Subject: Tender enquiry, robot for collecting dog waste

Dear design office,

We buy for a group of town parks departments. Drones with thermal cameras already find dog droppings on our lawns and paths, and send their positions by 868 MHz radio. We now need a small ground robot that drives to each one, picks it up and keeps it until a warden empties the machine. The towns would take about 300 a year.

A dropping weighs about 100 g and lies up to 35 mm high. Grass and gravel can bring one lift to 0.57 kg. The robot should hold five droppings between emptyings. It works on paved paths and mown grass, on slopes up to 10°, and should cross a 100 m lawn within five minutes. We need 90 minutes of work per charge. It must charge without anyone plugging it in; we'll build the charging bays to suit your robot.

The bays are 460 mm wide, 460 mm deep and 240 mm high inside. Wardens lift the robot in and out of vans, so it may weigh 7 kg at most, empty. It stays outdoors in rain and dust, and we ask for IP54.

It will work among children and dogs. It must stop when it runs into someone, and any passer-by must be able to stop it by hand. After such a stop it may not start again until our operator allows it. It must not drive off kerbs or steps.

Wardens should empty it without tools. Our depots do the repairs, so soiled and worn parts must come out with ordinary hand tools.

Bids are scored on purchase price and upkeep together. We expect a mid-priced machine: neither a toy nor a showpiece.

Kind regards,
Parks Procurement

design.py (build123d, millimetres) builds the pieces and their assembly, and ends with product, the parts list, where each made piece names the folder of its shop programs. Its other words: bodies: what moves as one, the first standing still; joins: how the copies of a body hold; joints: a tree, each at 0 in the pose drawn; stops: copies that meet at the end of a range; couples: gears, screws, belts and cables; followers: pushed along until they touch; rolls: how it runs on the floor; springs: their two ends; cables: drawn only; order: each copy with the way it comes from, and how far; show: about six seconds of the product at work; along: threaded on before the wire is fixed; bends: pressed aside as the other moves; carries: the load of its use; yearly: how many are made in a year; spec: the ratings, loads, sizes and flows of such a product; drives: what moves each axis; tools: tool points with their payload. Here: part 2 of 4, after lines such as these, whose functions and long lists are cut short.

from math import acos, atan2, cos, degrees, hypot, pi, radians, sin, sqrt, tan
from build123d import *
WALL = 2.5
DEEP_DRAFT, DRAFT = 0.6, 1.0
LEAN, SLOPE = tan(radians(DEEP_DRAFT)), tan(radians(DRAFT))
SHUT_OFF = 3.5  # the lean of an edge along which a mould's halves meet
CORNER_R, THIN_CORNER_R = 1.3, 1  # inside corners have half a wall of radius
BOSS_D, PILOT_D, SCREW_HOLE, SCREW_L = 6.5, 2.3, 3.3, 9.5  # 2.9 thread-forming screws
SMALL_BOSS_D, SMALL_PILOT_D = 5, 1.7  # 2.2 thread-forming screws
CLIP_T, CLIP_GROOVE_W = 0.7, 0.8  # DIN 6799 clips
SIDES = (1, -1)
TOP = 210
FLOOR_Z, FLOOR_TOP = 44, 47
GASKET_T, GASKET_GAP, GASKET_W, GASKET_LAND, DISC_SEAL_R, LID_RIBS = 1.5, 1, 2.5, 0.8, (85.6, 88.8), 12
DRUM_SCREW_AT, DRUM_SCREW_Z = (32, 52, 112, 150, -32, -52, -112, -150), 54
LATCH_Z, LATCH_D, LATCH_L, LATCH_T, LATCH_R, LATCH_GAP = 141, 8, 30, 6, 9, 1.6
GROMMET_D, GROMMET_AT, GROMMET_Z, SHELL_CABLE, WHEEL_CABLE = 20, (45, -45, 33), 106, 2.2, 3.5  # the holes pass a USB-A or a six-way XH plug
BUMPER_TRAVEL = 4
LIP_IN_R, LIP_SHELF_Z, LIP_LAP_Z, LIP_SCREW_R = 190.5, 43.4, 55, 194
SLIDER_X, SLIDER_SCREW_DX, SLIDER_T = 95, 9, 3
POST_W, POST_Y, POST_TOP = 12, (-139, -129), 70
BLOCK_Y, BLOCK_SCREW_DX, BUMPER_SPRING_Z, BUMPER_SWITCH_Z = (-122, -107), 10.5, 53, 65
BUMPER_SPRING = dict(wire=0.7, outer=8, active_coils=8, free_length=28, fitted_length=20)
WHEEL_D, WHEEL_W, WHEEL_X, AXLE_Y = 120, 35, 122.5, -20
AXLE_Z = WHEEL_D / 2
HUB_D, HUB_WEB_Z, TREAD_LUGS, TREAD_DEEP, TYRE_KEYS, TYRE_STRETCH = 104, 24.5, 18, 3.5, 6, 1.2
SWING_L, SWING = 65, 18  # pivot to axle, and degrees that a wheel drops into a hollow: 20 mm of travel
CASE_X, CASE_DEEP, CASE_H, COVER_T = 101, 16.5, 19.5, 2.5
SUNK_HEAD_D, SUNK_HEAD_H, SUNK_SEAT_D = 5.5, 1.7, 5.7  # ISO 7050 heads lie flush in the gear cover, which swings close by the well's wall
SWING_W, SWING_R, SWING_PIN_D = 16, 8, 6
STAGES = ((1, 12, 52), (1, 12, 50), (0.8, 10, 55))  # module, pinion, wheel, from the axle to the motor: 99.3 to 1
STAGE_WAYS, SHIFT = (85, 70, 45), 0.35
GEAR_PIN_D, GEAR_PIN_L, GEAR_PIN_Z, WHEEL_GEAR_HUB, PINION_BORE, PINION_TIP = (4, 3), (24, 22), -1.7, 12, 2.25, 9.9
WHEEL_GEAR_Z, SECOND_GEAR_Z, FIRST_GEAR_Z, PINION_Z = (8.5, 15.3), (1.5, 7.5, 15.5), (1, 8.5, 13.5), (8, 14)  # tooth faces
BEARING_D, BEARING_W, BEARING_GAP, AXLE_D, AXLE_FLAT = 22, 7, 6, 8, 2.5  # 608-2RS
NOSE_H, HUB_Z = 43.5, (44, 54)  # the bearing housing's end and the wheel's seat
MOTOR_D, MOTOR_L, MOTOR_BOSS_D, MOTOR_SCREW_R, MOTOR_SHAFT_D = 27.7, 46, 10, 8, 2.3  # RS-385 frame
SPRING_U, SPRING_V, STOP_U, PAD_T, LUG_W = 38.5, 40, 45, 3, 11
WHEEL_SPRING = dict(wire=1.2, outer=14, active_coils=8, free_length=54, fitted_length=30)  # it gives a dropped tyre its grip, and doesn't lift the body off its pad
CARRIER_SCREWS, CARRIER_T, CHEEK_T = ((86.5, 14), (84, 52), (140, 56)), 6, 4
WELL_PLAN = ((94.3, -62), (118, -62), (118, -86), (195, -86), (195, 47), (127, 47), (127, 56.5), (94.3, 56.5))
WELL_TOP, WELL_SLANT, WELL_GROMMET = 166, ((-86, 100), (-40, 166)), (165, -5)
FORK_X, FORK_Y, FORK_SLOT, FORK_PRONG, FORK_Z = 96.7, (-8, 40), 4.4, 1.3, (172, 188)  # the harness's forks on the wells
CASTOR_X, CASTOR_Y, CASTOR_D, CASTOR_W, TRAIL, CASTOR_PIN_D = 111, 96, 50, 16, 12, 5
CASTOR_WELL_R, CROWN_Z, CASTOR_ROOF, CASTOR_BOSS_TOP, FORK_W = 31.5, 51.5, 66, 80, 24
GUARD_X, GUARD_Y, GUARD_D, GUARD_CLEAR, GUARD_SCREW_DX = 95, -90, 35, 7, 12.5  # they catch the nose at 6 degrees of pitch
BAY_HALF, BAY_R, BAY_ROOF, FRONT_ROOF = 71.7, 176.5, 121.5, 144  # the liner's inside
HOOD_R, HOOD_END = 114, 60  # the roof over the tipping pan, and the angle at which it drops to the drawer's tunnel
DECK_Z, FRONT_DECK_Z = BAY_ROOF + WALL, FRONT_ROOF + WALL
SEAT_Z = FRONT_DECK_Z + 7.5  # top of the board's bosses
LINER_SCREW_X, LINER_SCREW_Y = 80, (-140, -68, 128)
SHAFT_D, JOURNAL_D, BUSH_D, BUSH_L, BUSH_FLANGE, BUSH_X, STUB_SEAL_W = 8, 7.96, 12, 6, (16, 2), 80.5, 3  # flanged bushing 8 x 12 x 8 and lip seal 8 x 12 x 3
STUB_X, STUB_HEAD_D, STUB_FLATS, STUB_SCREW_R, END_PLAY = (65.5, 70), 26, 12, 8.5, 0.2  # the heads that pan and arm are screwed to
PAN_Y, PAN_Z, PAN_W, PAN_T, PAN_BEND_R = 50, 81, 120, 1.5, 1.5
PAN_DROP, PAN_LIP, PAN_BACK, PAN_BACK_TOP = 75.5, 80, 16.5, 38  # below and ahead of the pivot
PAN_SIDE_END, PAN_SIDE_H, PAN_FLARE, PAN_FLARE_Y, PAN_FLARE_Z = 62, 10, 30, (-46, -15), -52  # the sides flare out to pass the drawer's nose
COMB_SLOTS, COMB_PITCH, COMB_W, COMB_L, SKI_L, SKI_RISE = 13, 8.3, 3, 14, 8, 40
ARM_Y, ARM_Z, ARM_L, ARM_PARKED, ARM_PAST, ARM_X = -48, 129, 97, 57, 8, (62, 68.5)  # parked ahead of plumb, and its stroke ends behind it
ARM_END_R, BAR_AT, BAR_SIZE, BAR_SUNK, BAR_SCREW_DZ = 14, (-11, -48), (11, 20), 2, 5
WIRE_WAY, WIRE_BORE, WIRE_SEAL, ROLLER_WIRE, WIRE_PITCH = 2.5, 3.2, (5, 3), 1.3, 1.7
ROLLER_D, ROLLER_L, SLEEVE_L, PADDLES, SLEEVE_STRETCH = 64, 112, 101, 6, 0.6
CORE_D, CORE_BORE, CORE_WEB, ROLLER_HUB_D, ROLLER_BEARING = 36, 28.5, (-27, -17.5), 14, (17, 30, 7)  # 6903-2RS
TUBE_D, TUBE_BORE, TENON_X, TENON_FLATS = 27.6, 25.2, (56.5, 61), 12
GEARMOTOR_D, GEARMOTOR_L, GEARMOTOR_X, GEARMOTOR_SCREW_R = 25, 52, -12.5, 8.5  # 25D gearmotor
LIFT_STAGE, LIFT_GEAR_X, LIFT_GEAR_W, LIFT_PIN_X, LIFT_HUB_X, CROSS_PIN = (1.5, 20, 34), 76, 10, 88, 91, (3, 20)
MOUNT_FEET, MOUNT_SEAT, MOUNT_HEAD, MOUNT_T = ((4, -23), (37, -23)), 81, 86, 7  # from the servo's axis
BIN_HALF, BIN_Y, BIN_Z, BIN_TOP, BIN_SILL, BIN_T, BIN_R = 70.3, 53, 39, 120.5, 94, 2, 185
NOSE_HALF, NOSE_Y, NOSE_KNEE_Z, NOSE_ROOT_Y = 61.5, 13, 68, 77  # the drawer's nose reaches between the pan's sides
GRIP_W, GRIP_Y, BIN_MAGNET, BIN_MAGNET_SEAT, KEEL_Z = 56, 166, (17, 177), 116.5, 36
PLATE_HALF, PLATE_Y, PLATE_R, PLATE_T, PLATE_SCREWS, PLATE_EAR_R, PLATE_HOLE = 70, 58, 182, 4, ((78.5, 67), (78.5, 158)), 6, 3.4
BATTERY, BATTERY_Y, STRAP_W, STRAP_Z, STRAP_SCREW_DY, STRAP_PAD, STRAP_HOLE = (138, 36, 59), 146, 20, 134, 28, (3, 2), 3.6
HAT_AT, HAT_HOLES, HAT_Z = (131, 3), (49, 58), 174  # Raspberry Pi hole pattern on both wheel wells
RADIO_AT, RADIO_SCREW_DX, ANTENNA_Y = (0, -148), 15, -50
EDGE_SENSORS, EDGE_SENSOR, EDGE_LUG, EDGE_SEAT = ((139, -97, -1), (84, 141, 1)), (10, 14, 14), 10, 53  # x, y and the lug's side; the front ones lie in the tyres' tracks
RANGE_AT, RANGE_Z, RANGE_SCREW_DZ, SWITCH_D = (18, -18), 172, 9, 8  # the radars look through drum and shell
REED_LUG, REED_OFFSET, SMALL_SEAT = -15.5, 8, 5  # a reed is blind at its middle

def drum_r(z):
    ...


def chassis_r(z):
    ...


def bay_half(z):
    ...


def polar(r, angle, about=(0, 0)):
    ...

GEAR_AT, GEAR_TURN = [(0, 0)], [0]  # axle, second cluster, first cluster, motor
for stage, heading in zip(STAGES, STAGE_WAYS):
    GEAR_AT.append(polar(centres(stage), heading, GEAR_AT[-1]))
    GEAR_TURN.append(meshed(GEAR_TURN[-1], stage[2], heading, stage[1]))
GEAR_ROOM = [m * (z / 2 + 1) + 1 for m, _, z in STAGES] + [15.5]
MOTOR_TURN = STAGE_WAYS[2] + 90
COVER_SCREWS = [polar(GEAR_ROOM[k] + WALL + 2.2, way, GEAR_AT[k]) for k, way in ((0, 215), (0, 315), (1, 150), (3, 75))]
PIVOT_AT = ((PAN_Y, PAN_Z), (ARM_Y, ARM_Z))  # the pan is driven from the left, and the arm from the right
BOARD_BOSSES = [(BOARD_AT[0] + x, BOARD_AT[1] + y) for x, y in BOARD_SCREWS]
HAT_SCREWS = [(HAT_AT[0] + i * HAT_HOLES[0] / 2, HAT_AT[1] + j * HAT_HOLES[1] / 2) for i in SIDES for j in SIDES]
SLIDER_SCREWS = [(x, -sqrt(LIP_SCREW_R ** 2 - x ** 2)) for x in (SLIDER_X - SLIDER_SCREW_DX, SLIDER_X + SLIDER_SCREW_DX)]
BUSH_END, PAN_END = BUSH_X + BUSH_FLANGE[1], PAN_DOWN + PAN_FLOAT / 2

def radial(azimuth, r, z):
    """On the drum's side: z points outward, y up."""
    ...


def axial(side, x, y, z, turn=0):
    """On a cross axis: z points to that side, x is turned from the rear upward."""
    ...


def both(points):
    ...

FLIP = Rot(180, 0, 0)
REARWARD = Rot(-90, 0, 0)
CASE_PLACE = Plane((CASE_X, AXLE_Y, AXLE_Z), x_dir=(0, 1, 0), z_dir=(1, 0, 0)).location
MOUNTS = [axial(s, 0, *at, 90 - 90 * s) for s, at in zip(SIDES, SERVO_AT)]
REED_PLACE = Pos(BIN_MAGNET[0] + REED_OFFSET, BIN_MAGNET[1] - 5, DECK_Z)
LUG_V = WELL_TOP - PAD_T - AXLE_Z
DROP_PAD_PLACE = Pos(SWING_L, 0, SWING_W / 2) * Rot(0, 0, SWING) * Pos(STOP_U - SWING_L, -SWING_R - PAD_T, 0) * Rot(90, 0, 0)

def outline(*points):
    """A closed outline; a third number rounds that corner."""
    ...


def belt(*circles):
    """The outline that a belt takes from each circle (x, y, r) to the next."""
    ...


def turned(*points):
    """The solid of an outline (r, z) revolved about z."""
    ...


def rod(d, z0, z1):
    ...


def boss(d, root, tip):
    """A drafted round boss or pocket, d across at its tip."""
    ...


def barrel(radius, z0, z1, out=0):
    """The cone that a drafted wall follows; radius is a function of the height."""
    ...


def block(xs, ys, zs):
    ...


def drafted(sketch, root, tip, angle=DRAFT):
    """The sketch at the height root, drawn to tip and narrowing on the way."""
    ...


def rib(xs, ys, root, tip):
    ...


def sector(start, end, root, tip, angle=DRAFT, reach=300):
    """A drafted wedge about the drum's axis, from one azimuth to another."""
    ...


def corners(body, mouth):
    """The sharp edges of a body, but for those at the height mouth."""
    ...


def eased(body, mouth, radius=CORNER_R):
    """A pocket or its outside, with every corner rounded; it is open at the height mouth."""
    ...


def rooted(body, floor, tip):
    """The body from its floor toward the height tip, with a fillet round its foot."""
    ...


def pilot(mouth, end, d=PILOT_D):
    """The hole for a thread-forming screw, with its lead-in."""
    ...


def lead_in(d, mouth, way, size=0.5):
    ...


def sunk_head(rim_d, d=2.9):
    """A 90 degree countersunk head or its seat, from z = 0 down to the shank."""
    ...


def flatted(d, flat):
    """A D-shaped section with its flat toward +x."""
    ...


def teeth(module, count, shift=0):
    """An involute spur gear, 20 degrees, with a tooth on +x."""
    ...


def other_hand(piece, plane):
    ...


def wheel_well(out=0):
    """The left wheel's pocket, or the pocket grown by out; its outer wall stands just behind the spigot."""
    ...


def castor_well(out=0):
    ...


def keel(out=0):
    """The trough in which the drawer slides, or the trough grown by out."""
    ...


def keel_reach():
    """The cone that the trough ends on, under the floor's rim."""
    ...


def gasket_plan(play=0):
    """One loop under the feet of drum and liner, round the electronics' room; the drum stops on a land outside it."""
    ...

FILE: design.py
def make_chassis(drilled=True):
    roof, bore = WELL_TOP + WALL, chassis_r(FLOOR_TOP) - WALL
    with BuildPart() as half:
        add(turned((0, FLOOR_Z), (drum_r(FLOOR_Z), FLOOR_Z), (drum_r(FLOOR_TOP), FLOOR_TOP), (0, FLOOR_TOP)))
        with BuildPart(mode=Mode.PRIVATE) as rim:  # the spigot that the drum stands round
            add(turned((bore, FLOOR_TOP, THIN_CORNER_R), (bore - 2, FLOOR_TOP), (bore - 2, FLOOR_Z), (chassis_r(FLOOR_Z), FLOOR_Z), (chassis_r(60), 60), (chassis_r(60) - 0.8, 61), (bore + 0.3, 61)))
            add(Compound([sector(*ends, FLOOR_TOP, 70) for ends in ((-20, 66), (103, 116), (146, 154))]), mode=Mode.INTERSECT)
        add(rim.part)
        for a in DRUM_SCREW_AT[:4]:
            add(Rot(0, 0, a) * rib((-2.9, 2.9), (-chassis_r(FLOOR_TOP) + 1, -175), FLOOR_TOP, 59))
        add(rooted(wheel_well(WALL), FLOOR_TOP, TOP) & barrel(chassis_r, KEEL_Z, TOP))
        with Locations((CASTOR_X, CASTOR_Y)):
            add(rooted(castor_well(WALL), FLOOR_TOP, TOP))
            add(boss(BUSH_D + 4, CASTOR_ROOF, CASTOR_BOSS_TOP))
            with PolarLocations(0, 4, 45):  # gussets, against kerbs
                add(rib((BUSH_D / 2 + 1, CASTOR_WELL_R - 4), (-0.9, 0.9), CASTOR_ROOF + 1, CASTOR_BOSS_TOP - 3))
            add(castor_well(), mode=Mode.SUBTRACT)
            add(rod(BUSH_D, CASTOR_ROOF, CASTOR_BOSS_TOP), mode=Mode.SUBTRACT)
            add([lead_in(BUSH_D, CASTOR_ROOF, 1, 0.4), lead_in(BUSH_D, CASTOR_BOSS_TOP, -1, 0.4)], mode=Mode.SUBTRACT)
        with Locations(WELL_GROMMET):
            add(rod(GROMMET_D, WELL_TOP, roof), mode=Mode.SUBTRACT)
        for y in (AXLE_Y - 3, AXLE_Y + 3):  # ribs over the pad that the body stands on
            add(rib((WELL_PLAN[0][0] + 1, HAT_AT[0] + 20), (y - 0.9, y + 0.9), roof - 1, roof + 3))
        with Locations(*HAT_SCREWS):
            add(boss(SMALL_BOSS_D, roof, HAT_Z))
            add(pilot(HAT_Z, roof - 0.5, SMALL_PILOT_D), mode=Mode.SUBTRACT)
        for y in FORK_Y:
            reach = FORK_SLOT / 2 + FORK_PRONG + 0.3
            add(drafted(outline((FORK_X - reach, y - 3), (FORK_X + reach, y - 3), (FORK_X + reach, y + 3), (FORK_X - reach, y + 3)), roof - 4, FORK_Z[1], DEEP_DRAFT))
            add(rib((FORK_X - FORK_SLOT / 2, FORK_X + FORK_SLOT / 2), (y - 5, y + 5), FORK_Z[1], FORK_Z[0]), mode=Mode.SUBTRACT)
            for side in SIDES:  # cored to a web under the slot
                add(rib((FORK_X - FORK_SLOT / 2 + 0.2, FORK_X + FORK_SLOT / 2 - 0.2), sorted((y + side * 0.7, y + side * 5)), FORK_Z[0], roof), mode=Mode.SUBTRACT)
        add(wheel_well(), mode=Mode.SUBTRACT)
        with Locations(*PLATE_SCREWS):
            add(boss(BOSS_D, FLOOR_Z, KEEL_Z))
            add(pilot(KEEL_Z, FLOOR_TOP - 1.4), mode=Mode.SUBTRACT)
        with Locations(*CARRIER_SCREWS):
            add(boss(BOSS_D, FLOOR_TOP, FLOOR_TOP + 5.8))
            add(pilot(FLOOR_Z, FLOOR_TOP + 4.6), mode=Mode.SUBTRACT)
        for ys in ((-50, -10), (25, 45)):  # ribs that locate the liner
            add(rib((BAY_HALF + WALL + 0.2, BAY_HALF + WALL + 1.8), ys, FLOOR_TOP, FLOOR_TOP + 3))
        for x, y, lug in EDGE_SENSORS:
            with Locations((x, y, FLOOR_Z)):
                Box(EDGE_SENSOR[0] + 0.4, EDGE_SENSOR[1] + 0.4, 8, mode=Mode.SUBTRACT)
            with Locations((x + lug * EDGE_LUG, y)):
                add(boss(BOSS_D, FLOOR_TOP, EDGE_SEAT))
                add(pilot(EDGE_SEAT, FLOOR_Z + 1), mode=Mode.SUBTRACT)
        with Locations(*[(LINER_SCREW_X, y) for y in LINER_SCREW_Y], *[(SLIDER_X + s * BLOCK_SCREW_DX, sum(BLOCK_Y) / 2) for s in SIDES], *[(GUARD_X + s * GUARD_SCREW_DX, GUARD_Y) for s in SIDES]):
            add(rod(SCREW_HOLE, FLOOR_Z, FLOOR_TOP), mode=Mode.SUBTRACT)
        add(block((SLIDER_X - POST_W / 2 - 0.5, SLIDER_X + POST_W / 2 + 0.5), (POST_Y[0], POST_Y[1] + BUMPER_TRAVEL), (FLOOR_Z, FLOOR_TOP)), mode=Mode.SUBTRACT)  # the slider's slot
        split(bisect_by=Plane.YZ)
    with BuildPart() as chassis:
        add(half.part)
        mirror(about=Plane.YZ)
        add(rooted(keel(WALL), FLOOR_Z, KEEL_Z) & keel_reach())
        stop = lambda z: (PAN_Y - PAN_BACK / cos(radians(PAN_END)) + (PAN_Z - z) * tan(radians(PAN_END)), z)
        with BuildSketch(Plane.XY.offset(FLOOR_Z)):  # the mouth through which pan and roller come down
            Circle(BAY_R)
            add(outline((-BAY_HALF, -200), (BAY_HALF, -200), (BAY_HALF, BIN_Y - 5), (-BAY_HALF, BIN_Y - 5)), mode=Mode.INTERSECT)
        extrude(amount=FLOOR_TOP - FLOOR_Z, mode=Mode.SUBTRACT)
        with BuildPart(mode=Mode.PRIVATE) as buffer:  # a snagged pan's back meets these, and spares the servo
            extrude(Plane.YZ * outline(stop(FLOOR_Z), stop(KEEL_Z), (BIN_Y + 2, KEEL_Z), (BIN_Y + 2, FLOOR_Z)), 2, both=True)
            add(rib((-1.4, 1.4), (0, BIN_Y + 3), FLOOR_Z, KEEL_Z), mode=Mode.INTERSECT)
        with GridLocations(PAN_W / 3, 1, 3, 1):
            add(buffer.part)
        add(keel(), mode=Mode.SUBTRACT)
        for s in SIDES:  # the drawer's rails
            add(block((s * 50, s * 53), (BIN_Y + 4, 172), (KEEL_Z + WALL, BIN_Z)))
        extrude(Pos(0, 0, FLOOR_TOP) * gasket_plan(0.09), -GASKET_GAP, mode=Mode.SUBTRACT)
        for a in DRUM_SCREW_AT if drilled else ():
            add(radial(a, chassis_r(DRUM_SCREW_Z), DRUM_SCREW_Z) * rod(PILOT_D, -8, 1), mode=Mode.SUBTRACT)
    return chassis.part


DOOR_SEAL_SEAT = 0.3 - GASKET_GAP


def liner_body(out=0, foot=FLOOR_TOP, rear=DOOR_SEAL_SEAT):
    """The room of the dirty bay and the drawer's tunnel, or that room grown by out; rear: how far its open end runs on."""
    hood = [(PAN_Y - sqrt(HOOD_R ** 2 - (FRONT_ROOF - PAN_Z) ** 2), FRONT_ROOF), *[polar(HOOD_R, a, PIVOT_AT[0]) for a in (90, HOOD_END)]]
    with BuildSketch() as side:
        with BuildLine():
            ThreePointArc(*hood)
            Polyline(hood[2], (hood[2][0] + (hood[2][1] - BAY_ROOF) * SLOPE, BAY_ROOF), (220, BAY_ROOF), (220, 0), (-220, 0), (-220, FRONT_ROOF), hood[0])
        make_face()
        fillet([v for v in side.vertices() if abs(v.X) < 200], 4)
        if out:
            offset(amount=out)
    with BuildPart() as plan:
        add(barrel(lambda z: BAY_R - (z - FLOOR_TOP) * LEAN, foot, TOP, out))
        with BuildPart(mode=Mode.PRIVATE) as tail:
            add(barrel(chassis_r, foot, TOP, rear))
            add(block((-220, 220), (0, 220), (0, TOP)), mode=Mode.INTERSECT)
        add(tail.part)
    with BuildPart() as body:
        extrude(Plane.YZ * side.sketch, 100, both=True)
        extrude(Plane.XZ * outline(*[(s * (bay_half(z) + out), z) for s, z in ((1, 0), (1, TOP), (-1, TOP), (-1, 0))]), 230, both=True, mode=Mode.INTERSECT)
        fillet([e for e in body.edges() if e.bounding_box().min.Z > BAY_ROOF - 5 and e.bounding_box().size.X < 2 and abs(e.center().Y) < 200], 1 + out)
        add(plan.part, mode=Mode.INTERSECT)
    return body.part


def make_liner():
    with BuildPart() as liner:
        add(liner_body(WALL))
        for s in SIDES:
            for y, z in PIVOT_AT:
                add(axial(s, 0, y, z) * boss(BUSH_FLANGE[0] + 2, bay_half(z) + 1, BUSH_X))
            for y in LINER_SCREW_Y:
                add(rib(sorted((s * (BAY_HALF + 1), s * (LINER_SCREW_X - 2))), (y - 1, y + 1), FLOOR_TOP, FLOOR_TOP + 8))
                with Locations((s * LINER_SCREW_X, y)):
                    add(boss(BOSS_D, FLOOR_TOP, FLOOR_TOP + 9))
                    add(pilot(FLOOR_TOP, FLOOR_TOP + 7.5), mode=Mode.SUBTRACT)
            for y in (BATTERY_Y - BATTERY[1] / 2 - 1.1, BATTERY_Y + BATTERY[1] / 2 + 1.1):
                add(rib(sorted((s * 44, s * 60)), (y - 0.8, y + 0.8), DECK_Z, DECK_Z + 4))
            add(rib(sorted((s * (BATTERY[0] / 2 + 0.2), s * (BATTERY[0] / 2 + 2))), (BATTERY_Y - 10, BATTERY_Y + 10), DECK_Z - 1.5, DECK_Z + 7))
            with Locations((0, BATTERY_Y + s * STRAP_SCREW_DY)):
                add(boss(BOSS_D, DECK_Z, STRAP_Z))
                add(pilot(STRAP_Z, DECK_Z), mode=Mode.SUBTRACT)
        with Locations(*[Pos(RADIO_AT[0] + s * RADIO_SCREW_DX, RADIO_AT[1], FRONT_DECK_Z) for s in SIDES], REED_PLACE * Pos(REED_LUG, 0)):
            add(boss(SMALL_BOSS_D, -1, SMALL_SEAT))
            add(pilot(SMALL_SEAT, -0.7, SMALL_PILOT_D), mode=Mode.SUBTRACT)
        with Locations(*BOARD_BOSSES):
            add(boss(BOSS_D, FRONT_DECK_Z - 2, SEAT_Z))
            add(pilot(SEAT_Z, FRONT_DECK_Z - 1), mode=Mode.SUBTRACT)
        for mount in MOUNTS:  # the servo mounts' bosses, with a rib between them and a gusset across each
            (u0, v), (u1, _) = MOUNT_FEET
            add(mount * rib((u0, u1), (v - 1, v + 1), BAY_HALF, MOUNT_SEAT - 2.5))
            with Locations(*[mount * Pos(foot) for foot in MOUNT_FEET]):
                add([boss(BOSS_D, BAY_HALF, MOUNT_SEAT), rib((-1, 1), (-7, 5), BAY_HALF, MOUNT_SEAT - 2.5)])
                add(pilot(MOUNT_SEAT, BAY_HALF + 0.8), mode=Mode.SUBTRACT)
        add(liner_body(0, KEEL_Z, 10), mode=Mode.SUBTRACT)
        for y, z in PIVOT_AT:
            add(axial(1, 0, y, z) * rod(BUSH_D, -BUSH_X, BUSH_X), mode=Mode.SUBTRACT)
            add([axial(s, 0, y, z) * lead_in(BUSH_D, BUSH_X, -1, 0.4) for s in SIDES], mode=Mode.SUBTRACT)
    return liner.part


def make_door_seal():
    """Foam tape round the drum's doorway, which the liner's open end squeezes."""
    with BuildPart() as seal:
        add(liner_body(WALL, rear=DOOR_SEAL_SEAT + GASKET_GAP))
        add(liner_body(0, KEEL_Z, 10), mode=Mode.SUBTRACT)
        add(barrel(drum_r, FLOOR_TOP, TOP, -WALL - GASKET_T), mode=Mode.SUBTRACT)
    return seal.part


def bin_plan(inset=0):
    with BuildSketch() as plan:
        Circle(BIN_R)
        add(outline(*[(s * x, y) for s in SIDES for x, y in ((NOSE_HALF, NOSE_Y), (NOSE_HALF, NOSE_ROOT_Y), (BIN_HALF, NOSE_ROOT_Y + 15), (BIN_HALF, 200))[::s]]), mode=Mode.INTERSECT)
        add(outline((-GRIP_W / 2, GRIP_Y), (GRIP_W / 2, GRIP_Y), (GRIP_W / 2, 200), (-GRIP_W / 2, 200)), mode=Mode.SUBTRACT)
        fillet(plan.vertices(), 5)
        if inset:
            offset(amount=-inset)
    return plan.sketch


def bin_body(inset=0):
    """The drawer's outside, or a face that far inside it. Its nose overhangs the front of the trough."""
    with BuildSketch() as chin:
        add(outline((-50, 0), (BIN_Y + FLOOR_TOP * SLOPE, 0), (BIN_Y - SLOPE, FLOOR_TOP + 1), (NOSE_Y, NOSE_KNEE_Z), (-50, NOSE_KNEE_Z)))
        if inset:
            offset(amount=inset, kind=Kind.INTERSECTION)
    with BuildPart() as body:
        add(drafted(bin_plan(inset), -BIN_TOP, -BIN_Z - inset))
        mirror(about=Plane.XY, mode=Mode.REPLACE)
        extrude(Plane.YZ * chin.sketch, 120, both=True, mode=Mode.SUBTRACT)
    return body.part


def bin_mouth():
    """The cut-out over the sill, which the pan's back sweeps over."""
    with BuildPart() as mouth:
        extrude(Plane.YZ * outline((-50, BIN_SILL), (NOSE_Y + 7, BIN_SILL, 4), (PAN_Y - 8, BIN_TOP - 6, 10), (NOSE_ROOT_Y - 5, BIN_TOP + 1), (-50, BIN_TOP + 1)), 120, both=True)
    return mouth.part


def make_bin():
    """The pan empties 40 behind the sill, from 80 above the floor: a heap of 45 degrees is 0.55 litre, five droppings. The fingers hook behind the bar across its rear."""
    with BuildPart() as bar:
        add(turned((BIN_R - 0.9, BIN_SILL), (BIN_R - 0.4, BIN_TOP), (BIN_R - 3.4, BIN_TOP), (BIN_R - 3.1, BIN_SILL)))
        add(block((-GRIP_W / 2 - 6, GRIP_W / 2 + 6), (0, 200), (0, TOP)), mode=Mode.INTERSECT)
    with BuildPart() as drawer:
        add(bin_body())
        extrude(Plane.YZ * outline((BIN_Y - 1, BIN_Z), (BIN_Y + 1, BIN_Z), (BIN_Y - 1, BIN_Z + 2)), BIN_HALF, both=True, mode=Mode.SUBTRACT)  # clears the trough's fillet
        add(bar.part)
        with Locations(BIN_MAGNET):
            add([boss(11.6, BIN_TOP, BIN_MAGNET_SEAT - BIN_T), boss(SMALL_BOSS_D, BIN_MAGNET_SEAT, BIN_MAGNET_SEAT - 6.5)])
            add([boss(8.2, BIN_TOP, BIN_MAGNET_SEAT), pilot(BIN_MAGNET_SEAT, BIN_MAGNET_SEAT - 5.2, SMALL_PILOT_D)], mode=Mode.SUBTRACT)
        add(bin_body(BIN_T), mode=Mode.SUBTRACT)
        add(bin_mouth(), mode=Mode.SUBTRACT)
    return drawer.part


def make_keel_plate():
    """Skid under the drawer's trough; its weight keeps the castors on the ground."""
    with BuildPart() as plate:
        with BuildSketch():
            Circle(PLATE_R)
            add(outline((-PLATE_HALF, PLATE_Y), (PLATE_HALF, PLATE_Y), (PLATE_HALF, 200), (-PLATE_HALF, 200)), mode=Mode.INTERSECT)
            for x, y in PLATE_SCREWS:
                with Locations((0, y)):
                    SlotCenterToCenter(2 * x, 2 * PLATE_EAR_R)
            with Locations(*both(PLATE_SCREWS)):
                Circle(PLATE_HOLE / 2, mode=Mode.SUBTRACT)
        extrude(amount=PLATE_T)
    return plate.part


LATCH_END = -WALL - 0.15


def make_latch():
    """A turn button over the drawer's rear; z = 0 is the drum's outside, and its heel bears there when the drawer is pulled."""
    face = LATCH_GAP + LATCH_T
    with BuildPart() as latch:
        extrude(Pos(0, 0, LATCH_GAP) * belt((0, LATCH_R, LATCH_R), (0, 0, LATCH_R + 0.5), (0, 6 - LATCH_L, 6)), LATCH_T)
        extrude(Pos(0, 0, face) * belt((0, 13, 1.5), (0, 8 - LATCH_L, 1.5)), 3)
        add(turned((0, LATCH_GAP), (LATCH_D / 2, LATCH_GAP), (LATCH_D / 2, LATCH_END + 0.4), (LATCH_D / 2 - 0.4, LATCH_END), (0, LATCH_END)))
        add(pilot(LATCH_END, face - 1), mode=Mode.SUBTRACT)
    return latch.part


CONTACT_PROFILE = ((0, 3), (6, 3), (7, 2), (7, 0), (2, 0), (2, -10.5), (1.5, -11), (0, -11))  # M4 stud


def make_charging_contact():
    return turned(*CONTACT_PROFILE)


def make_left_slider():
    """Screwed under the bottom lip; its post runs in a slot of the floor, against spring and switch."""
    z, clear = LIP_SHELF_Z - SLIDER_T, LIP_SCREW_R + 3.9
    (x0, y0), (x1, y1) = SLIDER_SCREWS
    with BuildPart() as slider:
        extrude(Pos(0, 0, z) * belt((x0, y0, 3.8), (x1, y1, 3.8)), SLIDER_T)
        extrude(Pos(0, 0, z) * outline((x0, y0), (x1, y1), (x1, POST_Y[1] + 6, 3), (x0, POST_Y[1] + 6, 3)), SLIDER_T)
        add(turned((clear - 0.6, LIP_SHELF_Z), (clear, LIP_SHELF_Z - 0.6), (clear, LIP_SHELF_Z)), mode=Mode.SUBTRACT)  # clears the lip's fillet
        add(block((SLIDER_X - POST_W / 2, SLIDER_X + POST_W / 2), POST_Y, (z, POST_TOP)))
        chamfer(slider.edges().group_by(Axis.Z)[-1], 0.6)
        add(Pos(SLIDER_X, POST_Y[1], BUMPER_SPRING_Z) * REARWARD * rod(BUMPER_SPRING["outer"] + 0.6, -4, 0), mode=Mode.SUBTRACT)
        with Locations(*SLIDER_SCREWS):
            add(rod(SCREW_HOLE, z, LIP_SHELF_Z), mode=Mode.SUBTRACT)
    return slider.part


def make_right_slider():
    return other_hand(make_left_slider(), Plane.YZ)


def make_switch_block():
    """Seats a bumper spring and holds a bumper switch."""
    seat = POST_Y[1] - 4 + BUMPER_SPRING["fitted_length"]
    with BuildPart() as holder:
        add(block((-6.5, 6.5), BLOCK_Y, (FLOOR_TOP, POST_TOP + 2)))
        extrude(Pos(0, sum(BLOCK_Y) / 2, FLOOR_TOP) * belt((-BLOCK_SCREW_DX, 0, 3.5), (BLOCK_SCREW_DX, 0, 3.5)), 9)
        add(Pos(0, 0, BUMPER_SPRING_Z) * REARWARD * rod(BUMPER_SPRING["outer"] + 0.6, BLOCK_Y[0], seat), mode=Mode.SUBTRACT)
        add(Pos(0, 0, BUMPER_SWITCH_Z) * REARWARD * rod(SWITCH_D + 0.3, *BLOCK_Y), mode=Mode.SUBTRACT)
        add([Pos(0, 0, z) * REARWARD * lead_in(d, BLOCK_Y[0], 1) for z, d in ((BUMPER_SPRING_Z, BUMPER_SPRING["outer"] + 0.6), (BUMPER_SWITCH_Z, SWITCH_D + 0.3))], mode=Mode.SUBTRACT)
        with Locations(*[(s * BLOCK_SCREW_DX, sum(BLOCK_Y) / 2) for s in SIDES]):
            add(pilot(FLOOR_TOP, FLOOR_TOP + 9), mode=Mode.SUBTRACT)
    return holder.part


def make_slot_cover():
    """Bedded in sealant on the floor and on the switch block, over the slider's post: it shuts the slot off from the electronics."""
    half, front, top = POST_W / 2 + 0.6, POST_Y[0] - 0.5, POST_TOP + 2
    with BuildPart() as cover:
        add(block((-half - 2, half + 2), (front - 2, BLOCK_Y[0] + 3), (FLOOR_TOP, top + 2)))
        fillet(cover.edges().filter_by(Axis.Z).group_by(Axis.Y)[0], 2)
        add(block((-half, half), (front, BLOCK_Y[1]), (FLOOR_TOP, top)), mode=Mode.SUBTRACT)
    return cover.part


# ================================================================ wheel cartridges; z = 0 is the gearcase's rim
def case_plan(out=0):
    return belt(*[(*at, r + out) for at, r in zip(GEAR_AT, GEAR_ROOM)])


def case_ears():
    """The gearcase's outline with its screw ears and its spring seat."""
    with BuildSketch() as sketch:
        add(case_plan(WALL))
        with Locations(*COVER_SCREWS):
            Circle(BOSS_D / 2 + 0.3)
        add(outline((25, SPRING_V - 9.6), (SPRING_U + 4, SPRING_V - 9.6), (SPRING_U + 4, SPRING_V + 9.6), (25, SPRING_V + 9.6)))
    return sketch.sketch


def spring_hood():
    """It stands round the wheel spring's end; its open side leans."""
    with BuildPart() as hood:
        add(rib((28, SPRING_U + 6), (SPRING_V - 9.6, SPRING_V + 9.6), 0, CASE_H - 1.5))
        split(bisect_by=Plane(Pos(SPRING_U + 4, 0) * Rot(0, -90 - SHUT_OFF, 0)))
    return hood.part


BEARING_SEAT_D, BORING_STOCK = BEARING_D - 0.05, 0.3


def make_left_gearcase(bored=True):
    r, shoulder = BEARING_SEAT_D / 2, CASE_DEEP + BEARING_W
    seat = r if bored else r - BORING_STOCK
    lug = outline((-LUG_W, GEAR_AT[2][1]), (LUG_W, GEAR_AT[2][1]), (LUG_W / 2, LUG_V + 0.14), (-LUG_W / 2, LUG_V + 0.14))  # the body stands on it
    with BuildSketch() as lug_pocket:
        add(lug)
        offset(amount=-WALL)
        add(case_plan(WALL + 0.2), mode=Mode.SUBTRACT)
    with BuildPart() as case:
        add(eased(drafted(case_plan(WALL), 0, CASE_H), 0, CASE_H - CASE_DEEP))
        add(drafted(belt((25, 0, SWING_R + 0.14), (SWING_L, 0, SWING_R + 0.14)), 0, SWING_W))
        add(drafted(lug, 0, SWING_W))
        fillet([e for e in corners(case.part, 0) if e.length > SWING_W - 1 and e.center().Z < SWING_W - 1 and e.center().Y < LUG_V - 1], CORNER_R)  # the roots of arm and lug
        with Locations(*COVER_SCREWS):
            add(boss(BOSS_D + 0.2, 0, 10))
        add(spring_hood())
        add(rooted(boss(BEARING_D + 4.4, CASE_DEEP, NOSE_H), CASE_H, NOSE_H))
        add(eased(drafted(lug_pocket.sketch, 0, SWING_W - WALL), 0, THIN_CORNER_R), mode=Mode.SUBTRACT)
        for at, d, length in zip(GEAR_AT[1:], GEAR_PIN_D, GEAR_PIN_L):
            add(Pos(at) * boss(d + 4, CASE_H, GEAR_PIN_Z + length + 1.3))
        add(eased(drafted(case_plan(), 0, CASE_DEEP), 0), mode=Mode.SUBTRACT)
        for us in ((GEAR_ROOM[0] + WALL + 0.5, STOP_U - 1), (STOP_U + 1, SWING_L - 6)):  # the arm's pockets
            add(eased(rib(us, (WALL - SWING_R, SWING_R - WALL), 0, SWING_W - WALL), 0), mode=Mode.SUBTRACT)
        add(rib((SPRING_U - 0.14, SPRING_U + 8), (SPRING_V - 7.5, SPRING_V + 7.5), 0, SWING_W - 0.6), mode=Mode.SUBTRACT)
        add(rib((GEAR_AT[1][0] + GEAR_ROOM[1] + WALL + 2, SPRING_U - WALL), (SPRING_V - 7.5, SPRING_V + 2), 0, SWING_W - 0.6), mode=Mode.SUBTRACT)
        add(turned((0, CASE_DEEP), (r + 0.4, CASE_DEEP), (r, CASE_DEEP + 0.4), (seat, shoulder), (r - 1.4, shoulder), (r - 1.3, shoulder + BEARING_GAP), (seat, shoulder + BEARING_GAP),
                   (r, NOSE_H - 0.5), (r + 0.5, NOSE_H), (0, NOSE_H)), mode=Mode.SUBTRACT)
        with Locations((SWING_L, 0)):
            add(rod(SWING_PIN_D + 0.15, 0, SWING_W), mode=Mode.SUBTRACT)
            add([lead_in(SWING_PIN_D + 0.15, 0, 1), lead_in(SWING_PIN_D + 0.15, SWING_W, -1)], mode=Mode.SUBTRACT)
        for at, d, length in zip(GEAR_AT[1:], GEAR_PIN_D, GEAR_PIN_L):
            add(Pos(at) * rod(d - 0.03, CASE_DEEP, GEAR_PIN_Z + length), mode=Mode.SUBTRACT)
        add(Pos(GEAR_AT[3]) * rod(MOTOR_BOSS_D + 0.1, CASE_DEEP, CASE_H), mode=Mode.SUBTRACT)
        with Locations(*[polar(s * MOTOR_SCREW_R, MOTOR_TURN, GEAR_AT[3]) for s in SIDES]):
            add(rod(2.7, CASE_DEEP, CASE_H), mode=Mode.SUBTRACT)
        with Locations(*COVER_SCREWS):
            add(pilot(0, 8.2), mode=Mode.SUBTRACT)
    return case.part


def make_right_gearcase(bored=True):
    return other_hand(make_left_gearcase(bored), Plane.XY)


def make_left_gear_cover():
    with BuildPart() as cover:
        extrude(case_ears(), -COVER_T)
        for at, d in zip(GEAR_AT[1:], GEAR_PIN_D):
            with Locations(at):
                add(rod(d + 4, 0, 0.6))
                add(rod(d + 0.05, GEAR_PIN_Z, 1), mode=Mode.SUBTRACT)
                add(lead_in(d + 0.05, 0.6, -1, 0.4), mode=Mode.SUBTRACT)
        with Locations(*COVER_SCREWS):
            add(rod(SCREW_HOLE, -COVER_T, 0), mode=Mode.SUBTRACT)
            add(Pos(0, 0, -COVER_T) * FLIP * sunk_head(SUNK_SEAT_D), mode=Mode.SUBTRACT)
    return cover.part


def make_right_gear_cover():
    return other_hand(make_left_gear_cover(), Plane.XY)


def make_left_carrier():
    """The cartridge's fixed part: screw plate, pivot cheeks, the lower stop and the spring's seat. The body's weight goes past it, through the gearcase's lug."""
    floor, back = FLOOR_Z - AXLE_Z, SPRING_U + WHEEL_SPRING["fitted_length"]
    inner, outer, middle = -0.3 - CHEEK_T, SWING_W + 0.3 + CHEEK_T, SWING_W / 2
    (x0, y0), (x1, y1), (x2, y2) = CARRIER_SCREWS
    with BuildPart() as plate:
        extrude(Pos(0, 0, FLOOR_Z) * outline((x0 - 5, y0 - 5, 3), (x0 + 9, y0 - 5), (x0 + 9, AXLE_Y + STOP_U - 4), (CASE_X + outer, AXLE_Y + STOP_U - 4), (CASE_X + outer, 46), (x2 + 5, 48, 3),
                                             (x2 + 5, y2 + 5, 3), (x1 - 5, y2 + 5, 3), (x1 - 5, y1 - 15)), -CARRIER_T)
        with Locations(*CARRIER_SCREWS):
            add(rod(SCREW_HOLE, FLOOR_Z - CARRIER_T, FLOOR_Z), mode=Mode.SUBTRACT)
    with BuildPart() as carrier:
        add(CASE_PLACE.inverse() * plate.part)
        cheek = outline((STOP_U - 3, floor), (back + 5, floor), (back + 5, SPRING_V + 8), (back - 1, SPRING_V + 8), (back - 9, 22), (STOP_U - 3, 21))
        extrude(Pos(0, 0, inner) * cheek, CHEEK_T)
        extrude(Pos(0, 0, outer) * cheek, -CHEEK_T)
        add(block((back, back + 5), (SWING_R + 2, SPRING_V + 8), (inner, outer)))
        add(block((STOP_U - 3, back), (17, 21), (inner, outer)))
        add(DROP_PAD_PLACE * block((-12, 8), (-middle - 0.3, middle + 0.3), (-6, 0)), mode=Mode.SUBTRACT)
        add(Pos(back, SPRING_V, middle) * Rot(0, -90, 0) * turned((0, 0), (5.2, 0), (5.2, 3), (4.4, 4), (0, 4)))
        add(Pos(SWING_L, 0) * rod(SWING_PIN_D, inner, outer), mode=Mode.SUBTRACT)
        add(Pos(SWING_L, 0) * lead_in(SWING_PIN_D, inner, 1), mode=Mode.SUBTRACT)
    return carrier.part


def make_right_carrier():
    return other_hand(make_left_carrier(), Plane.XY)


def clevis_profile(d, head_d, head_t, grip, groove_d):
    """A headed pin for a clip: z = 0 is under the head, and the groove starts at grip."""
    end = grip + CLIP_GROOVE_W + 1.4
    return ((0, -head_t), (head_d / 2 - 0.3, -head_t), (head_d / 2, 0.3 - head_t), (head_d / 2, 0), (d / 2, 0), (d / 2, grip), (groove_d / 2, grip), (groove_d / 2, grip + CLIP_GROOVE_W),
            (d / 2, grip + CLIP_GROOVE_W), (d / 2, end - 0.5), (d / 2 - 0.5, end), (0, end))


SWING_GRIP = SWING_W + 2 * (0.3 + CHEEK_T) + 0.05
SWING_PIN_PROFILE = clevis_profile(SWING_PIN_D - 0.04, 9, 1.2, SWING_GRIP, 5)
CASTOR_PIN_PROFILE = clevis_profile(CASTOR_PIN_D - 0.04, 8, 1.2, FORK_W + 0.05, 4)
STEM_SEAT, STEM_GRIP = CASTOR_ROOF - BUSH_FLANGE[1] - CROWN_Z - 1.5, CASTOR_BOSS_TOP + BUSH_FLANGE[1] + 0.15 - CROWN_Z - 1.5
stem = clevis_profile(JOURNAL_D, 11, 1.5, STEM_GRIP, 6)
STEM_PROFILE = (*stem[:4], (4.05, 0), (4.05, STEM_SEAT - 1), (JOURNAL_D / 2, STEM_SEAT - 0.5), *stem[5:])  # knurled where it is pressed into the fork
SEAL_SLEEVE_Z = CASE_DEEP + 2 * BEARING_W + BEARING_GAP
AXLE_PROFILE = ((0, WHEEL_GEAR_Z[0] - 1.2), (5.5, WHEEL_GEAR_Z[0] - 1.2), (5.5, WHEEL_GEAR_Z[0]), (4.04, WHEEL_GEAR_Z[0]), (4.04, WHEEL_GEAR_Z[1] - 0.5), (AXLE_D / 2, WHEEL_GEAR_Z[1]),
                *[(r, HUB_Z[1] + 0.05 + dz) for r, dz in ((AXLE_D / 2, 0), (3, 0), (3, CLIP_GROOVE_W), (AXLE_D / 2, CLIP_GROOVE_W))],
                (AXLE_D / 2, HUB_Z[1] + 1.8), (AXLE_D / 2 - 0.5, HUB_Z[1] + 2.3), (0, HUB_Z[1] + 2.3))  # knurled under the gear


SLEEVE_BORE = AXLE_D - 0.03  # pressed on the axle, so that it turns with it and nothing passes under it
SEAL_SLEEVE_PROFILE = ((SLEEVE_BORE / 2, SEAL_SLEEVE_Z + 0.3), (SLEEVE_BORE / 2 + 0.3, SEAL_SLEEVE_Z), (5.7, SEAL_SLEEVE_Z), (6, SEAL_SLEEVE_Z + 0.5), (6, HUB_Z[0]), (SLEEVE_BORE / 2, HUB_Z[0]))


def make_seal_sleeve():
    return turned(*SEAL_SLEEVE_PROFILE)


def make_swing_pin():
    return turned(*SWING_PIN_PROFILE)


def make_axle():
    with BuildPart() as axle:
        add(turned(*AXLE_PROFILE))
        add(block((AXLE_FLAT, AXLE_D), (-AXLE_D, AXLE_D), (HUB_Z[0], HUB_Z[1] + 5)), mode=Mode.SUBTRACT)
    return axle.part

def make_wheel_gear():
    module, _, count = STAGES[0]
    with BuildPart() as gear:
        extrude(Pos(0, 0, WHEEL_GEAR_Z[0]) * teeth(module, count, -SHIFT), WHEEL_GEAR_Z[1] - WHEEL_GEAR_Z[0])
        add(rod(WHEEL_GEAR_HUB, WHEEL_GEAR_Z[1], CASE_DEEP))
        add(rod(AXLE_D, 0, CASE_DEEP), mode=Mode.SUBTRACT)
        add(lead_in(AXLE_D, WHEEL_GEAR_Z[0], 1, 0.4), mode=Mode.SUBTRACT)
    return gear.part


def cluster(wheel, pinion, pin_d, back, shoulder, nose):
    """A moulded wheel (from back to shoulder) with the next stage's pinion (on to nose)."""
    way = 1 if nose > back else -1
    with BuildPart() as gear:
        extrude(Pos(0, 0, back) * teeth(wheel[0], wheel[2], -SHIFT), shoulder - back)
        extrude(Pos(0, 0, shoulder) * teeth(pinion[0], pinion[1], SHIFT), nose - shoulder)
        add(boss(wheel[0] * (wheel[2] - 2.5) - 5, back, shoulder - way * WALL), mode=Mode.SUBTRACT)
        add(rod(pin_d + 3.6, 0.8, CASE_DEEP - 0.2))
        add(rod(pin_d + 0.15, 0, CASE_H), mode=Mode.SUBTRACT)
        add([lead_in(pin_d + 0.15, 0.8, 1, 0.3), lead_in(pin_d + 0.15, CASE_DEEP - 0.2, -1, 0.3)], mode=Mode.SUBTRACT)
    return gear.part


def make_second_cluster():
    return cluster(STAGES[1], STAGES[0], GEAR_PIN_D[0], *SECOND_GEAR_Z)


def make_first_cluster():
    return cluster(STAGES[2], STAGES[1], GEAR_PIN_D[1], *FIRST_GEAR_Z[::-1])


PINION_PROFILE = ((PINION_BORE / 2, PINION_Z[0]), (PINION_TIP / 2, PINION_Z[0]), (PINION_TIP / 2, PINION_Z[1]), (PINION_BORE / 2 + 0.3, PINION_Z[1]), (PINION_BORE / 2, PINION_Z[1] - 0.3))


def make_motor_pinion():
    """Pressed on at the bench, with the shaft backed; its tips pass the gearcase's hole, so that the motor comes out with it."""
    with BuildPart() as gear:
        extrude(Pos(0, 0, PINION_Z[0]) * teeth(STAGES[2][0], STAGES[2][1], SHIFT), PINION_Z[1] - PINION_Z[0])
        add(turned(*PINION_PROFILE), mode=Mode.INTERSECT)
    return gear.part


def hub_rim_r(z):
    return HUB_D / 2 - z * LEAN


def tyre_keys():
    return [Rot(0, 0, 360 * k / TYRE_KEYS) * rib((HUB_D / 2 - 2.4, HUB_D / 2 + 1.4), (-1.3, 1.3), 1, WHEEL_W - 2) for k in range(TYRE_KEYS)]


def make_wheel_hub():
    """z = 0 is the wheel's inner face; the gearcase's nose reaches into the dish."""
    seat = [z + CASE_X - WHEEL_X for z in HUB_Z]
    web, r = (HUB_WEB_Z, HUB_WEB_Z + WALL), hub_rim_r
    with BuildPart() as hub:
        add(turned((r(0) - WALL, 0), (r(0) + 2, 0), (r(0) + 2, 2), (r(2), 2), (r(WHEEL_W - 1), WHEEL_W - 1), (r(WHEEL_W) - 0.6, WHEEL_W), (r(WHEEL_W) - 2.2, WHEEL_W), (r(web[1]) - WALL, web[1], 1.5),
                   (7, web[1]), (6.9, seat[1]), (0, seat[1]), (0, seat[0]), (6.9, seat[0]), (7, web[0]), (r(web[0]) - WALL, web[0], 1.5)))
        with PolarLocations(0, TYRE_KEYS):
            add(rib((6, r(WHEEL_W) - 1.2), (-0.9, 0.9), web[1], seat[1] - 0.5))
        add(tyre_keys())
        extrude(Pos(0, 0, seat[0]) * flatted(AXLE_D + 0.05, AXLE_FLAT + 0.03), seat[1] - seat[0], mode=Mode.SUBTRACT)
    return hub.part


def make_tyre():
    r, mid, step = WHEEL_D / 2, (2 + WHEEL_W) / 2, 360 / TREAD_LUGS
    with BuildPart() as tyre:
        add(turned((hub_rim_r(2) - TYRE_STRETCH, 2), (r, 2, 2), (r, WHEEL_W, 3), (hub_rim_r(WHEEL_W) - TYRE_STRETCH, WHEEL_W)))
        for turn, zs in ((step / 4, (0, mid)), (-step / 4, (mid, WHEEL_W + 1))):
            with BuildSketch(Plane.XY.offset(zs[0])):  # staggered tread
                with PolarLocations(0, TREAD_LUGS, turn):
                    add(outline((r - TREAD_DEEP, -2.5), (r + 1, -4), (r + 1, 4), (r - TREAD_DEEP, 2.5)))
            extrude(amount=zs[1] - zs[0], mode=Mode.SUBTRACT)
        add(tyre_keys(), mode=Mode.SUBTRACT)
    return tyre.part


def make_castor_fork():
    top, r = CASTOR_ROOF - BUSH_FLANGE[1], CASTOR_D / 2
    with BuildPart() as fork:
        extrude(Plane.YZ * outline((-10, top, 2), (14, top, 4), (TRAIL + 6, r - 6, 5), (TRAIL - 7, r - 6, 5), (-10, CROWN_Z - 3)), FORK_W / 2, both=True)
        add(block((-CASTOR_W / 2 - 0.4, CASTOR_W / 2 + 0.4), (-r, 2 * r), (0, CROWN_Z)), mode=Mode.SUBTRACT)
        add(rod(SHAFT_D, CROWN_Z, top), mode=Mode.SUBTRACT)
        add(rod(11.6, CROWN_Z, CROWN_Z + 1.5), mode=Mode.SUBTRACT)
        add(axial(1, 0, TRAIL, r) * rod(CASTOR_PIN_D, -FORK_W, FORK_W), mode=Mode.SUBTRACT)
        add(axial(1, 0, TRAIL, r) * lead_in(CASTOR_PIN_D, -FORK_W / 2, 1), mode=Mode.SUBTRACT)
    return fork.part


def make_castor_stem():
    return turned(*STEM_PROFILE)


def make_castor_pin():
    return turned(*CASTOR_PIN_PROFILE)


GUARD_Z = GUARD_CLEAR + GUARD_D / 2


def make_guard_fork():
    """Screwed under the floor. Its wheel runs clear of level ground, and takes the nose when the robot brakes hard or runs downhill."""
    r = GUARD_D / 2
    with BuildPart() as fork:
        extrude(Plane.YZ * outline(*[(s * y, *rest) for s in SIDES for y, *rest in ((r + 1, FLOOR_Z), (r + 1, FLOOR_Z - 5), (6, GUARD_Z - 6, 5))[::-s]]), FORK_W / 2, both=True)
        with GridLocations(2 * GUARD_SCREW_DX, 1, 2, 1):
            add(rod(BOSS_D + 0.5, FLOOR_Z - 9, FLOOR_Z))
            add(pilot(FLOOR_Z, FLOOR_Z - 9), mode=Mode.SUBTRACT)
        add(axial(1, 0, 0, GUARD_Z) * rod(GUARD_D + 2, -CASTOR_W / 2 - 0.4, CASTOR_W / 2 + 0.4), mode=Mode.SUBTRACT)
        add(block((-CASTOR_W / 2 - 0.4, CASTOR_W / 2 + 0.4), (-10, 10), (GUARD_Z, FLOOR_Z)), mode=Mode.SUBTRACT)
        add(axial(1, 0, 0, GUARD_Z) * rod(CASTOR_PIN_D, -FORK_W, FORK_W), mode=Mode.SUBTRACT)
        add([axial(s, 0, 0, GUARD_Z) * lead_in(CASTOR_PIN_D, -FORK_W / 2, 1) for s in SIDES], mode=Mode.SUBTRACT)
    return fork.part


# ================================================================ pickup
# Pan and arm each turn on two stubs, which stay in the liner's seals and bushings. Four screws inside the bay free either one, and it comes out downward.
STUB_CLIP_X = BUSH_END + END_PLAY
STUB_HEAD_PROFILE = ((JOURNAL_D / 2, STUB_X[1]), (STUB_HEAD_D / 2, STUB_X[1]), (STUB_HEAD_D / 2, STUB_X[0]), (0, STUB_X[0]))
DRIVE_STUB_PROFILE = ((0, LIFT_HUB_X), (JOURNAL_D / 2 - 0.5, LIFT_HUB_X), (JOURNAL_D / 2, LIFT_HUB_X - 1), *STUB_HEAD_PROFILE)
IDLE_STUB_END = STUB_CLIP_X + CLIP_GROOVE_W + WIRE_SEAL[1]
IDLE_STUB_PROFILE = ((0, IDLE_STUB_END), (JOURNAL_D / 2 - 0.5, IDLE_STUB_END), (JOURNAL_D / 2, IDLE_STUB_END - 1), (JOURNAL_D / 2, STUB_CLIP_X + CLIP_GROOVE_W), (3, STUB_CLIP_X + CLIP_GROOVE_W),
                     (3, STUB_CLIP_X), (JOURNAL_D / 2, STUB_CLIP_X), *STUB_HEAD_PROFILE)
STUB_SCREWS, WIRE_MOUTH = [(0, s * STUB_SCREW_R) for s in SIDES], 5.6
CROSS_PIN_BORE, CROSS_PIN_SEAT = CROSS_PIN[0] - 0.03, CROSS_PIN[0] - 0.05  # reamed in the stubs, drilled in the gears


def pivot_stub(profile):
    """Its head has two flats and two M3 holes."""
    with BuildPart() as stub:
        add(turned(*profile))
        add(block((-STUB_FLATS / 2, STUB_FLATS / 2), (-STUB_HEAD_D, STUB_HEAD_D), (0, LIFT_HUB_X)), mode=Mode.INTERSECT)
        with Locations(*STUB_SCREWS):
            add(rod(3, *STUB_X), mode=Mode.SUBTRACT)
    return stub.part


def make_drive_stub():
    with BuildPart() as stub:
        add(pivot_stub(DRIVE_STUB_PROFILE))
        add(Pos(0, 0, LIFT_PIN_X) * Rot(0, 90, 0) * rod(CROSS_PIN_BORE, -SHAFT_D, SHAFT_D), mode=Mode.SUBTRACT)
    return stub.part


def make_idle_stub():
    return pivot_stub(IDLE_STUB_PROFILE)


def make_wire_stub():
    """The arm's left pivot; the roller's wires leave through it, and through the seal in its end."""
    with BuildPart() as stub:
        add(pivot_stub(IDLE_STUB_PROFILE))
        add([rod(WIRE_BORE, STUB_X[0], IDLE_STUB_END), rod(WIRE_SEAL[0], IDLE_STUB_END - WIRE_SEAL[1] + 0.5, IDLE_STUB_END), lead_in(WIRE_BORE, STUB_X[0], 1, (WIRE_MOUTH - WIRE_BORE) / 2)], mode=Mode.SUBTRACT)
    return stub.part


# The pan's floor lies level, under the pivot, with its comb toward -y.
PAN_BEND = PAN_T + PAN_BEND_R
PAN_FLAT_HALF, PAN_HEEL, PAN_ROOT = PAN_W / 2 - PAN_BEND, -PAN_BACK - PAN_BEND, PAN_BEND - PAN_DROP
PAN_LIP_HALF, SKI_X = PAN_FLAT_HALF - 0.5, (COMB_SLOTS - 1) * COMB_PITCH / 2 + COMB_W / 2
FLARE_OUT, FLARE_BENDS = STUB_X[0] - PAN_W / 2, PAN_BEND + PAN_BEND_R
FLARE_L = (FLARE_OUT - FLARE_BENDS * (1 - cos(radians(PAN_FLARE)))) / sin(radians(PAN_FLARE))
FLARE_TOP = PAN_FLARE_Z + FLARE_BENDS * sin(radians(PAN_FLARE)) + FLARE_L * cos(radians(PAN_FLARE))
PAN_HOLE = 3.2


def strip(*legs):
    """The section of the pan's sheet, from the origin along +x with the metal to its left; a leg is a length, or (degrees to the left,) for a bend."""
    place, faces = Location(), lambda at: [(at * Pos(0, y)).position for y in (0, PAN_T)]
    with BuildSketch() as sketch:
        with BuildLine():
            Line(*faces(place))
            for leg in legs:
                if isinstance(leg, tuple):
                    centre = Pos(0, PAN_BEND if leg[0] > 0 else -PAN_BEND_R)
                    stations = [place * centre * Rot(0, 0, share * leg[0]) * centre.inverse() for share in (0, 0.5, 1)]
                else:
                    stations = [place, place * Pos(leg, 0)]
                for points in zip(*map(faces, stations)):
                    (ThreePointArc if isinstance(leg, tuple) else Line)(*points)
                place = stations[-1]
            Line(*faces(place))
        make_face()
    return sketch.sketch


def pan_floor():
    """Between the bends; the comb's two outer tines run on into the skis."""
    side = ((PAN_LIP_HALF, PAN_HEEL), (PAN_LIP_HALF, PAN_HEEL - 1), (PAN_FLAT_HALF, PAN_HEEL - 1.5), (PAN_FLAT_HALF, -PAN_SIDE_END), (PAN_LIP_HALF, -PAN_SIDE_END - 1), (PAN_LIP_HALF, -PAN_LIP),
            (SKI_X, -PAN_LIP), (SKI_X, 2 - PAN_LIP))
    with BuildSketch() as sketch:
        add(outline(*[(s * x, y) for s in SIDES for x, y in side[::s]]))
        with Locations((0, 2 - PAN_LIP)):
            with GridLocations(COMB_PITCH, 1, COMB_SLOTS, 1):
                SlotOverall(2 * COMB_L, COMB_W, rotation=90, mode=Mode.SUBTRACT)
        fillet([v for v in sketch.vertices() if v.Y < 2.01 - PAN_LIP and abs(v.X) < SKI_X - 1], 1.5)
    return sketch.sketch


def pan_side():
    """A side, as (y, z): the wall from the floor's bend to the flare, and the cheek above the flare."""
    front, rear = PAN_FLARE_Y
    wall = outline((PAN_HEEL - 1.5, PAN_ROOT), (PAN_HEEL - 1.5, PAN_ROOT + 3), (rear, PAN_ROOT + 8), (rear, PAN_FLARE_Z), (front, PAN_FLARE_Z), (front, PAN_FLARE_Z - 2),
                   (-PAN_SIDE_END, PAN_SIDE_H - PAN_DROP, 3), (-PAN_SIDE_END, PAN_ROOT))
    with BuildSketch() as cheek:
        add(outline((front, FLARE_TOP), (rear, FLARE_TOP), (rear, FLARE_TOP + 3), polar(STUB_HEAD_D / 2, -50), polar(STUB_HEAD_D / 2, 130), (front, FLARE_TOP + 3)))
        Circle(STUB_HEAD_D / 2 + 0.5)
        with Locations(*STUB_SCREWS):
            Circle(PAN_HOLE / 2, mode=Mode.SUBTRACT)
    return wall, cheek.sketch


def make_pan():
    """A dustpan 60 long and 36 deep, with nothing standing in it. It rides on its skis, and is turned nearly upside down over the drawer."""
    wall, cheek = pan_side()
    across = lambda y, way: Plane((0, y, -PAN_DROP), x_dir=(0, way, 0), z_dir=(way, 0, 0))
    with BuildPart() as pan:
        extrude(Pos(0, 0, -PAN_DROP) * pan_floor(), PAN_T, dir=(0, 0, 1))
        extrude(across(PAN_HEEL, 1) * strip((90,), -PAN_BACK_TOP - PAN_ROOT), PAN_LIP_HALF, dir=(1, 0, 0))
        extrude(Pos(SKI_X, 0) * across(-PAN_LIP, -1).location * strip((SKI_RISE,), SKI_L), PAN_LIP_HALF - SKI_X, dir=(1, 0, 0))
        extrude(Pos(PAN_FLAT_HALF, -PAN_SIDE_END, -PAN_DROP) * Plane.XZ.location * strip((90,)), PAN_SIDE_END + PAN_HEEL - 1.5, dir=(0, 1, 0))
        extrude(Plane.YZ.offset(PAN_W / 2) * wall, PAN_T, dir=(-1, 0, 0))
        extrude(Pos(PAN_W / 2, PAN_FLARE_Y[0], PAN_FLARE_Z) * Plane.XZ.location * Rot(0, 0, 90) * strip((-PAN_FLARE,), FLARE_L, (PAN_FLARE,)), PAN_FLARE_Y[1] - PAN_FLARE_Y[0], dir=(0, 1, 0))
        extrude(Plane.YZ.offset(STUB_X[0]) * cheek, PAN_T, dir=(-1, 0, 0))
        mirror(about=Plane.YZ)
    return pan.part


def arm_cheek(side):
    """One side of the roller arm, hanging from its pivot. A slot takes the stub's head, and a shroud covers the roller's bearing."""
    with BuildPart() as cheek:
        extrude(Plane.YZ.offset(side * ARM_X[0]) * belt((0, 0, STUB_HEAD_D / 2), (0, -ARM_L, ARM_END_R), (*BAR_AT, 12.5), (0, 0, STUB_HEAD_D / 2)), side * (ARM_X[1] - ARM_X[0]))
        add(axial(side, 0, 0, -ARM_L) * rod(CORE_D - 0.6, TENON_X[0], ARM_X[0]))
        with Locations(axial(side, 0, 0, 0, ARM_PARKED)):  # upright when the arm is parked
            add(block((-STUB_FLATS / 2 - 0.1, STUB_FLATS / 2 + 0.1), sorted((side * (-STUB_HEAD_D / 2 - 0.3), side * STUB_HEAD_D)), (STUB_X[0], ARM_X[1])), mode=Mode.SUBTRACT)
            add([Pos(at) * rod(SCREW_HOLE, *ARM_X) for at in STUB_SCREWS], mode=Mode.SUBTRACT)
    return cheek.part


def arm_bar(play=0):
    with BuildSketch() as sketch:
        with Locations(BAR_AT):
            RectangleRounded(BAR_SIZE[0] + play, BAR_SIZE[1] + play, 4)
    return sketch.sketch


def make_motor_arm():
    """The left cheek and the cross bar; it holds the motor stub's flats, and has the wires' groove."""
    end, tunnel = -ARM_X[0] - BAR_SUNK, CORE_D / 2 + 3 - ARM_L
    with BuildPart() as arm:
        add(arm_cheek(1))
        extrude(Plane.YZ.offset(end) * arm_bar(), ARM_X[0] - end)
        chamfer(arm.edges().group_by(Axis.X)[0], 0.4)
        with BuildSketch(Plane.YZ.offset(TENON_X[0])):
            with Locations((0, -ARM_L)):
                Circle(ROLLER_BEARING[0] / 2 + 0.1)
                Rectangle(TENON_FLATS + 0.2, CORE_D, mode=Mode.INTERSECT)
        extrude(amount=TENON_X[1] - TENON_X[0], mode=Mode.SUBTRACT)
        extrude(Plane.YZ.offset(ARM_X[0] + WIRE_WAY) * belt((0, 0, 2), (0, tunnel, 2)), -WIRE_WAY, mode=Mode.SUBTRACT)
        add([axial(1, 0, 0, 0) * rod(9, ARM_X[0], STUB_X[0]), block((TENON_X[1], ARM_X[1] - 2), (-2, 2), (-ARM_L - 2, tunnel))], mode=Mode.SUBTRACT)
        for s in SIDES:
            add(axial(1, 0, BAR_AT[0], BAR_AT[1] + s * BAR_SCREW_DZ) * pilot(end, end + 10), mode=Mode.SUBTRACT)
    return arm.part


def make_drive_arm():
    """The right cheek: it takes the bar's end, and the roller's far stub."""
    with BuildPart() as arm:
        add(arm_cheek(-1))
        with Locations(axial(-1, 0, 0, -ARM_L)):
            add([rod(ROLLER_BEARING[0] + 0.2, *TENON_X), lead_in(ROLLER_BEARING[0] + 0.2, TENON_X[0], 1)], mode=Mode.SUBTRACT)
        extrude(Plane.YZ.offset(-ARM_X[0]) * arm_bar(0.3), -BAR_SUNK, mode=Mode.SUBTRACT)
        with Locations(*[axial(-1, 0, BAR_AT[0], BAR_AT[1] + s * BAR_SCREW_DZ) for s in SIDES]):
            add(rod(SCREW_HOLE, *ARM_X), mode=Mode.SUBTRACT)
            add(rod(6.4, ARM_X[1] - WALL, ARM_X[1]), mode=Mode.SUBTRACT)
    return arm.part


# The roller is a drum motor: its core turns on two sealed bearings round a fixed tube, and the gearmotor in the tube bears torque only.
BEARING_X = ROLLER_L / 2 - ROLLER_BEARING[2]
CORE_SEAT, ROLLER_JOURNAL, ROLLER_COLLAR = ROLLER_BEARING[1] - 0.08, ROLLER_BEARING[0] + 0.01, 20
TUBE_X = (GEARMOTOR_X - WALL, BEARING_X - 1.5)
core_end = lambda s: [(CORE_BORE / 2, s * BEARING_X), (CORE_SEAT / 2, s * BEARING_X), (CORE_SEAT / 2, s * (ROLLER_L / 2 - 0.5)), (CORE_SEAT / 2 + 0.5, s * ROLLER_L / 2), (CORE_D / 2 - 0.5, s * ROLLER_L / 2),
                      (CORE_D / 2, s * (ROLLER_L / 2 - 0.5))]
CORE_PROFILE = (*core_end(-1), *core_end(1)[::-1], (CORE_BORE / 2, CORE_WEB[1]), (ROLLER_HUB_D / 2, CORE_WEB[1]), (ROLLER_HUB_D / 2, CORE_WEB[0]), (CORE_BORE / 2, CORE_WEB[0]))
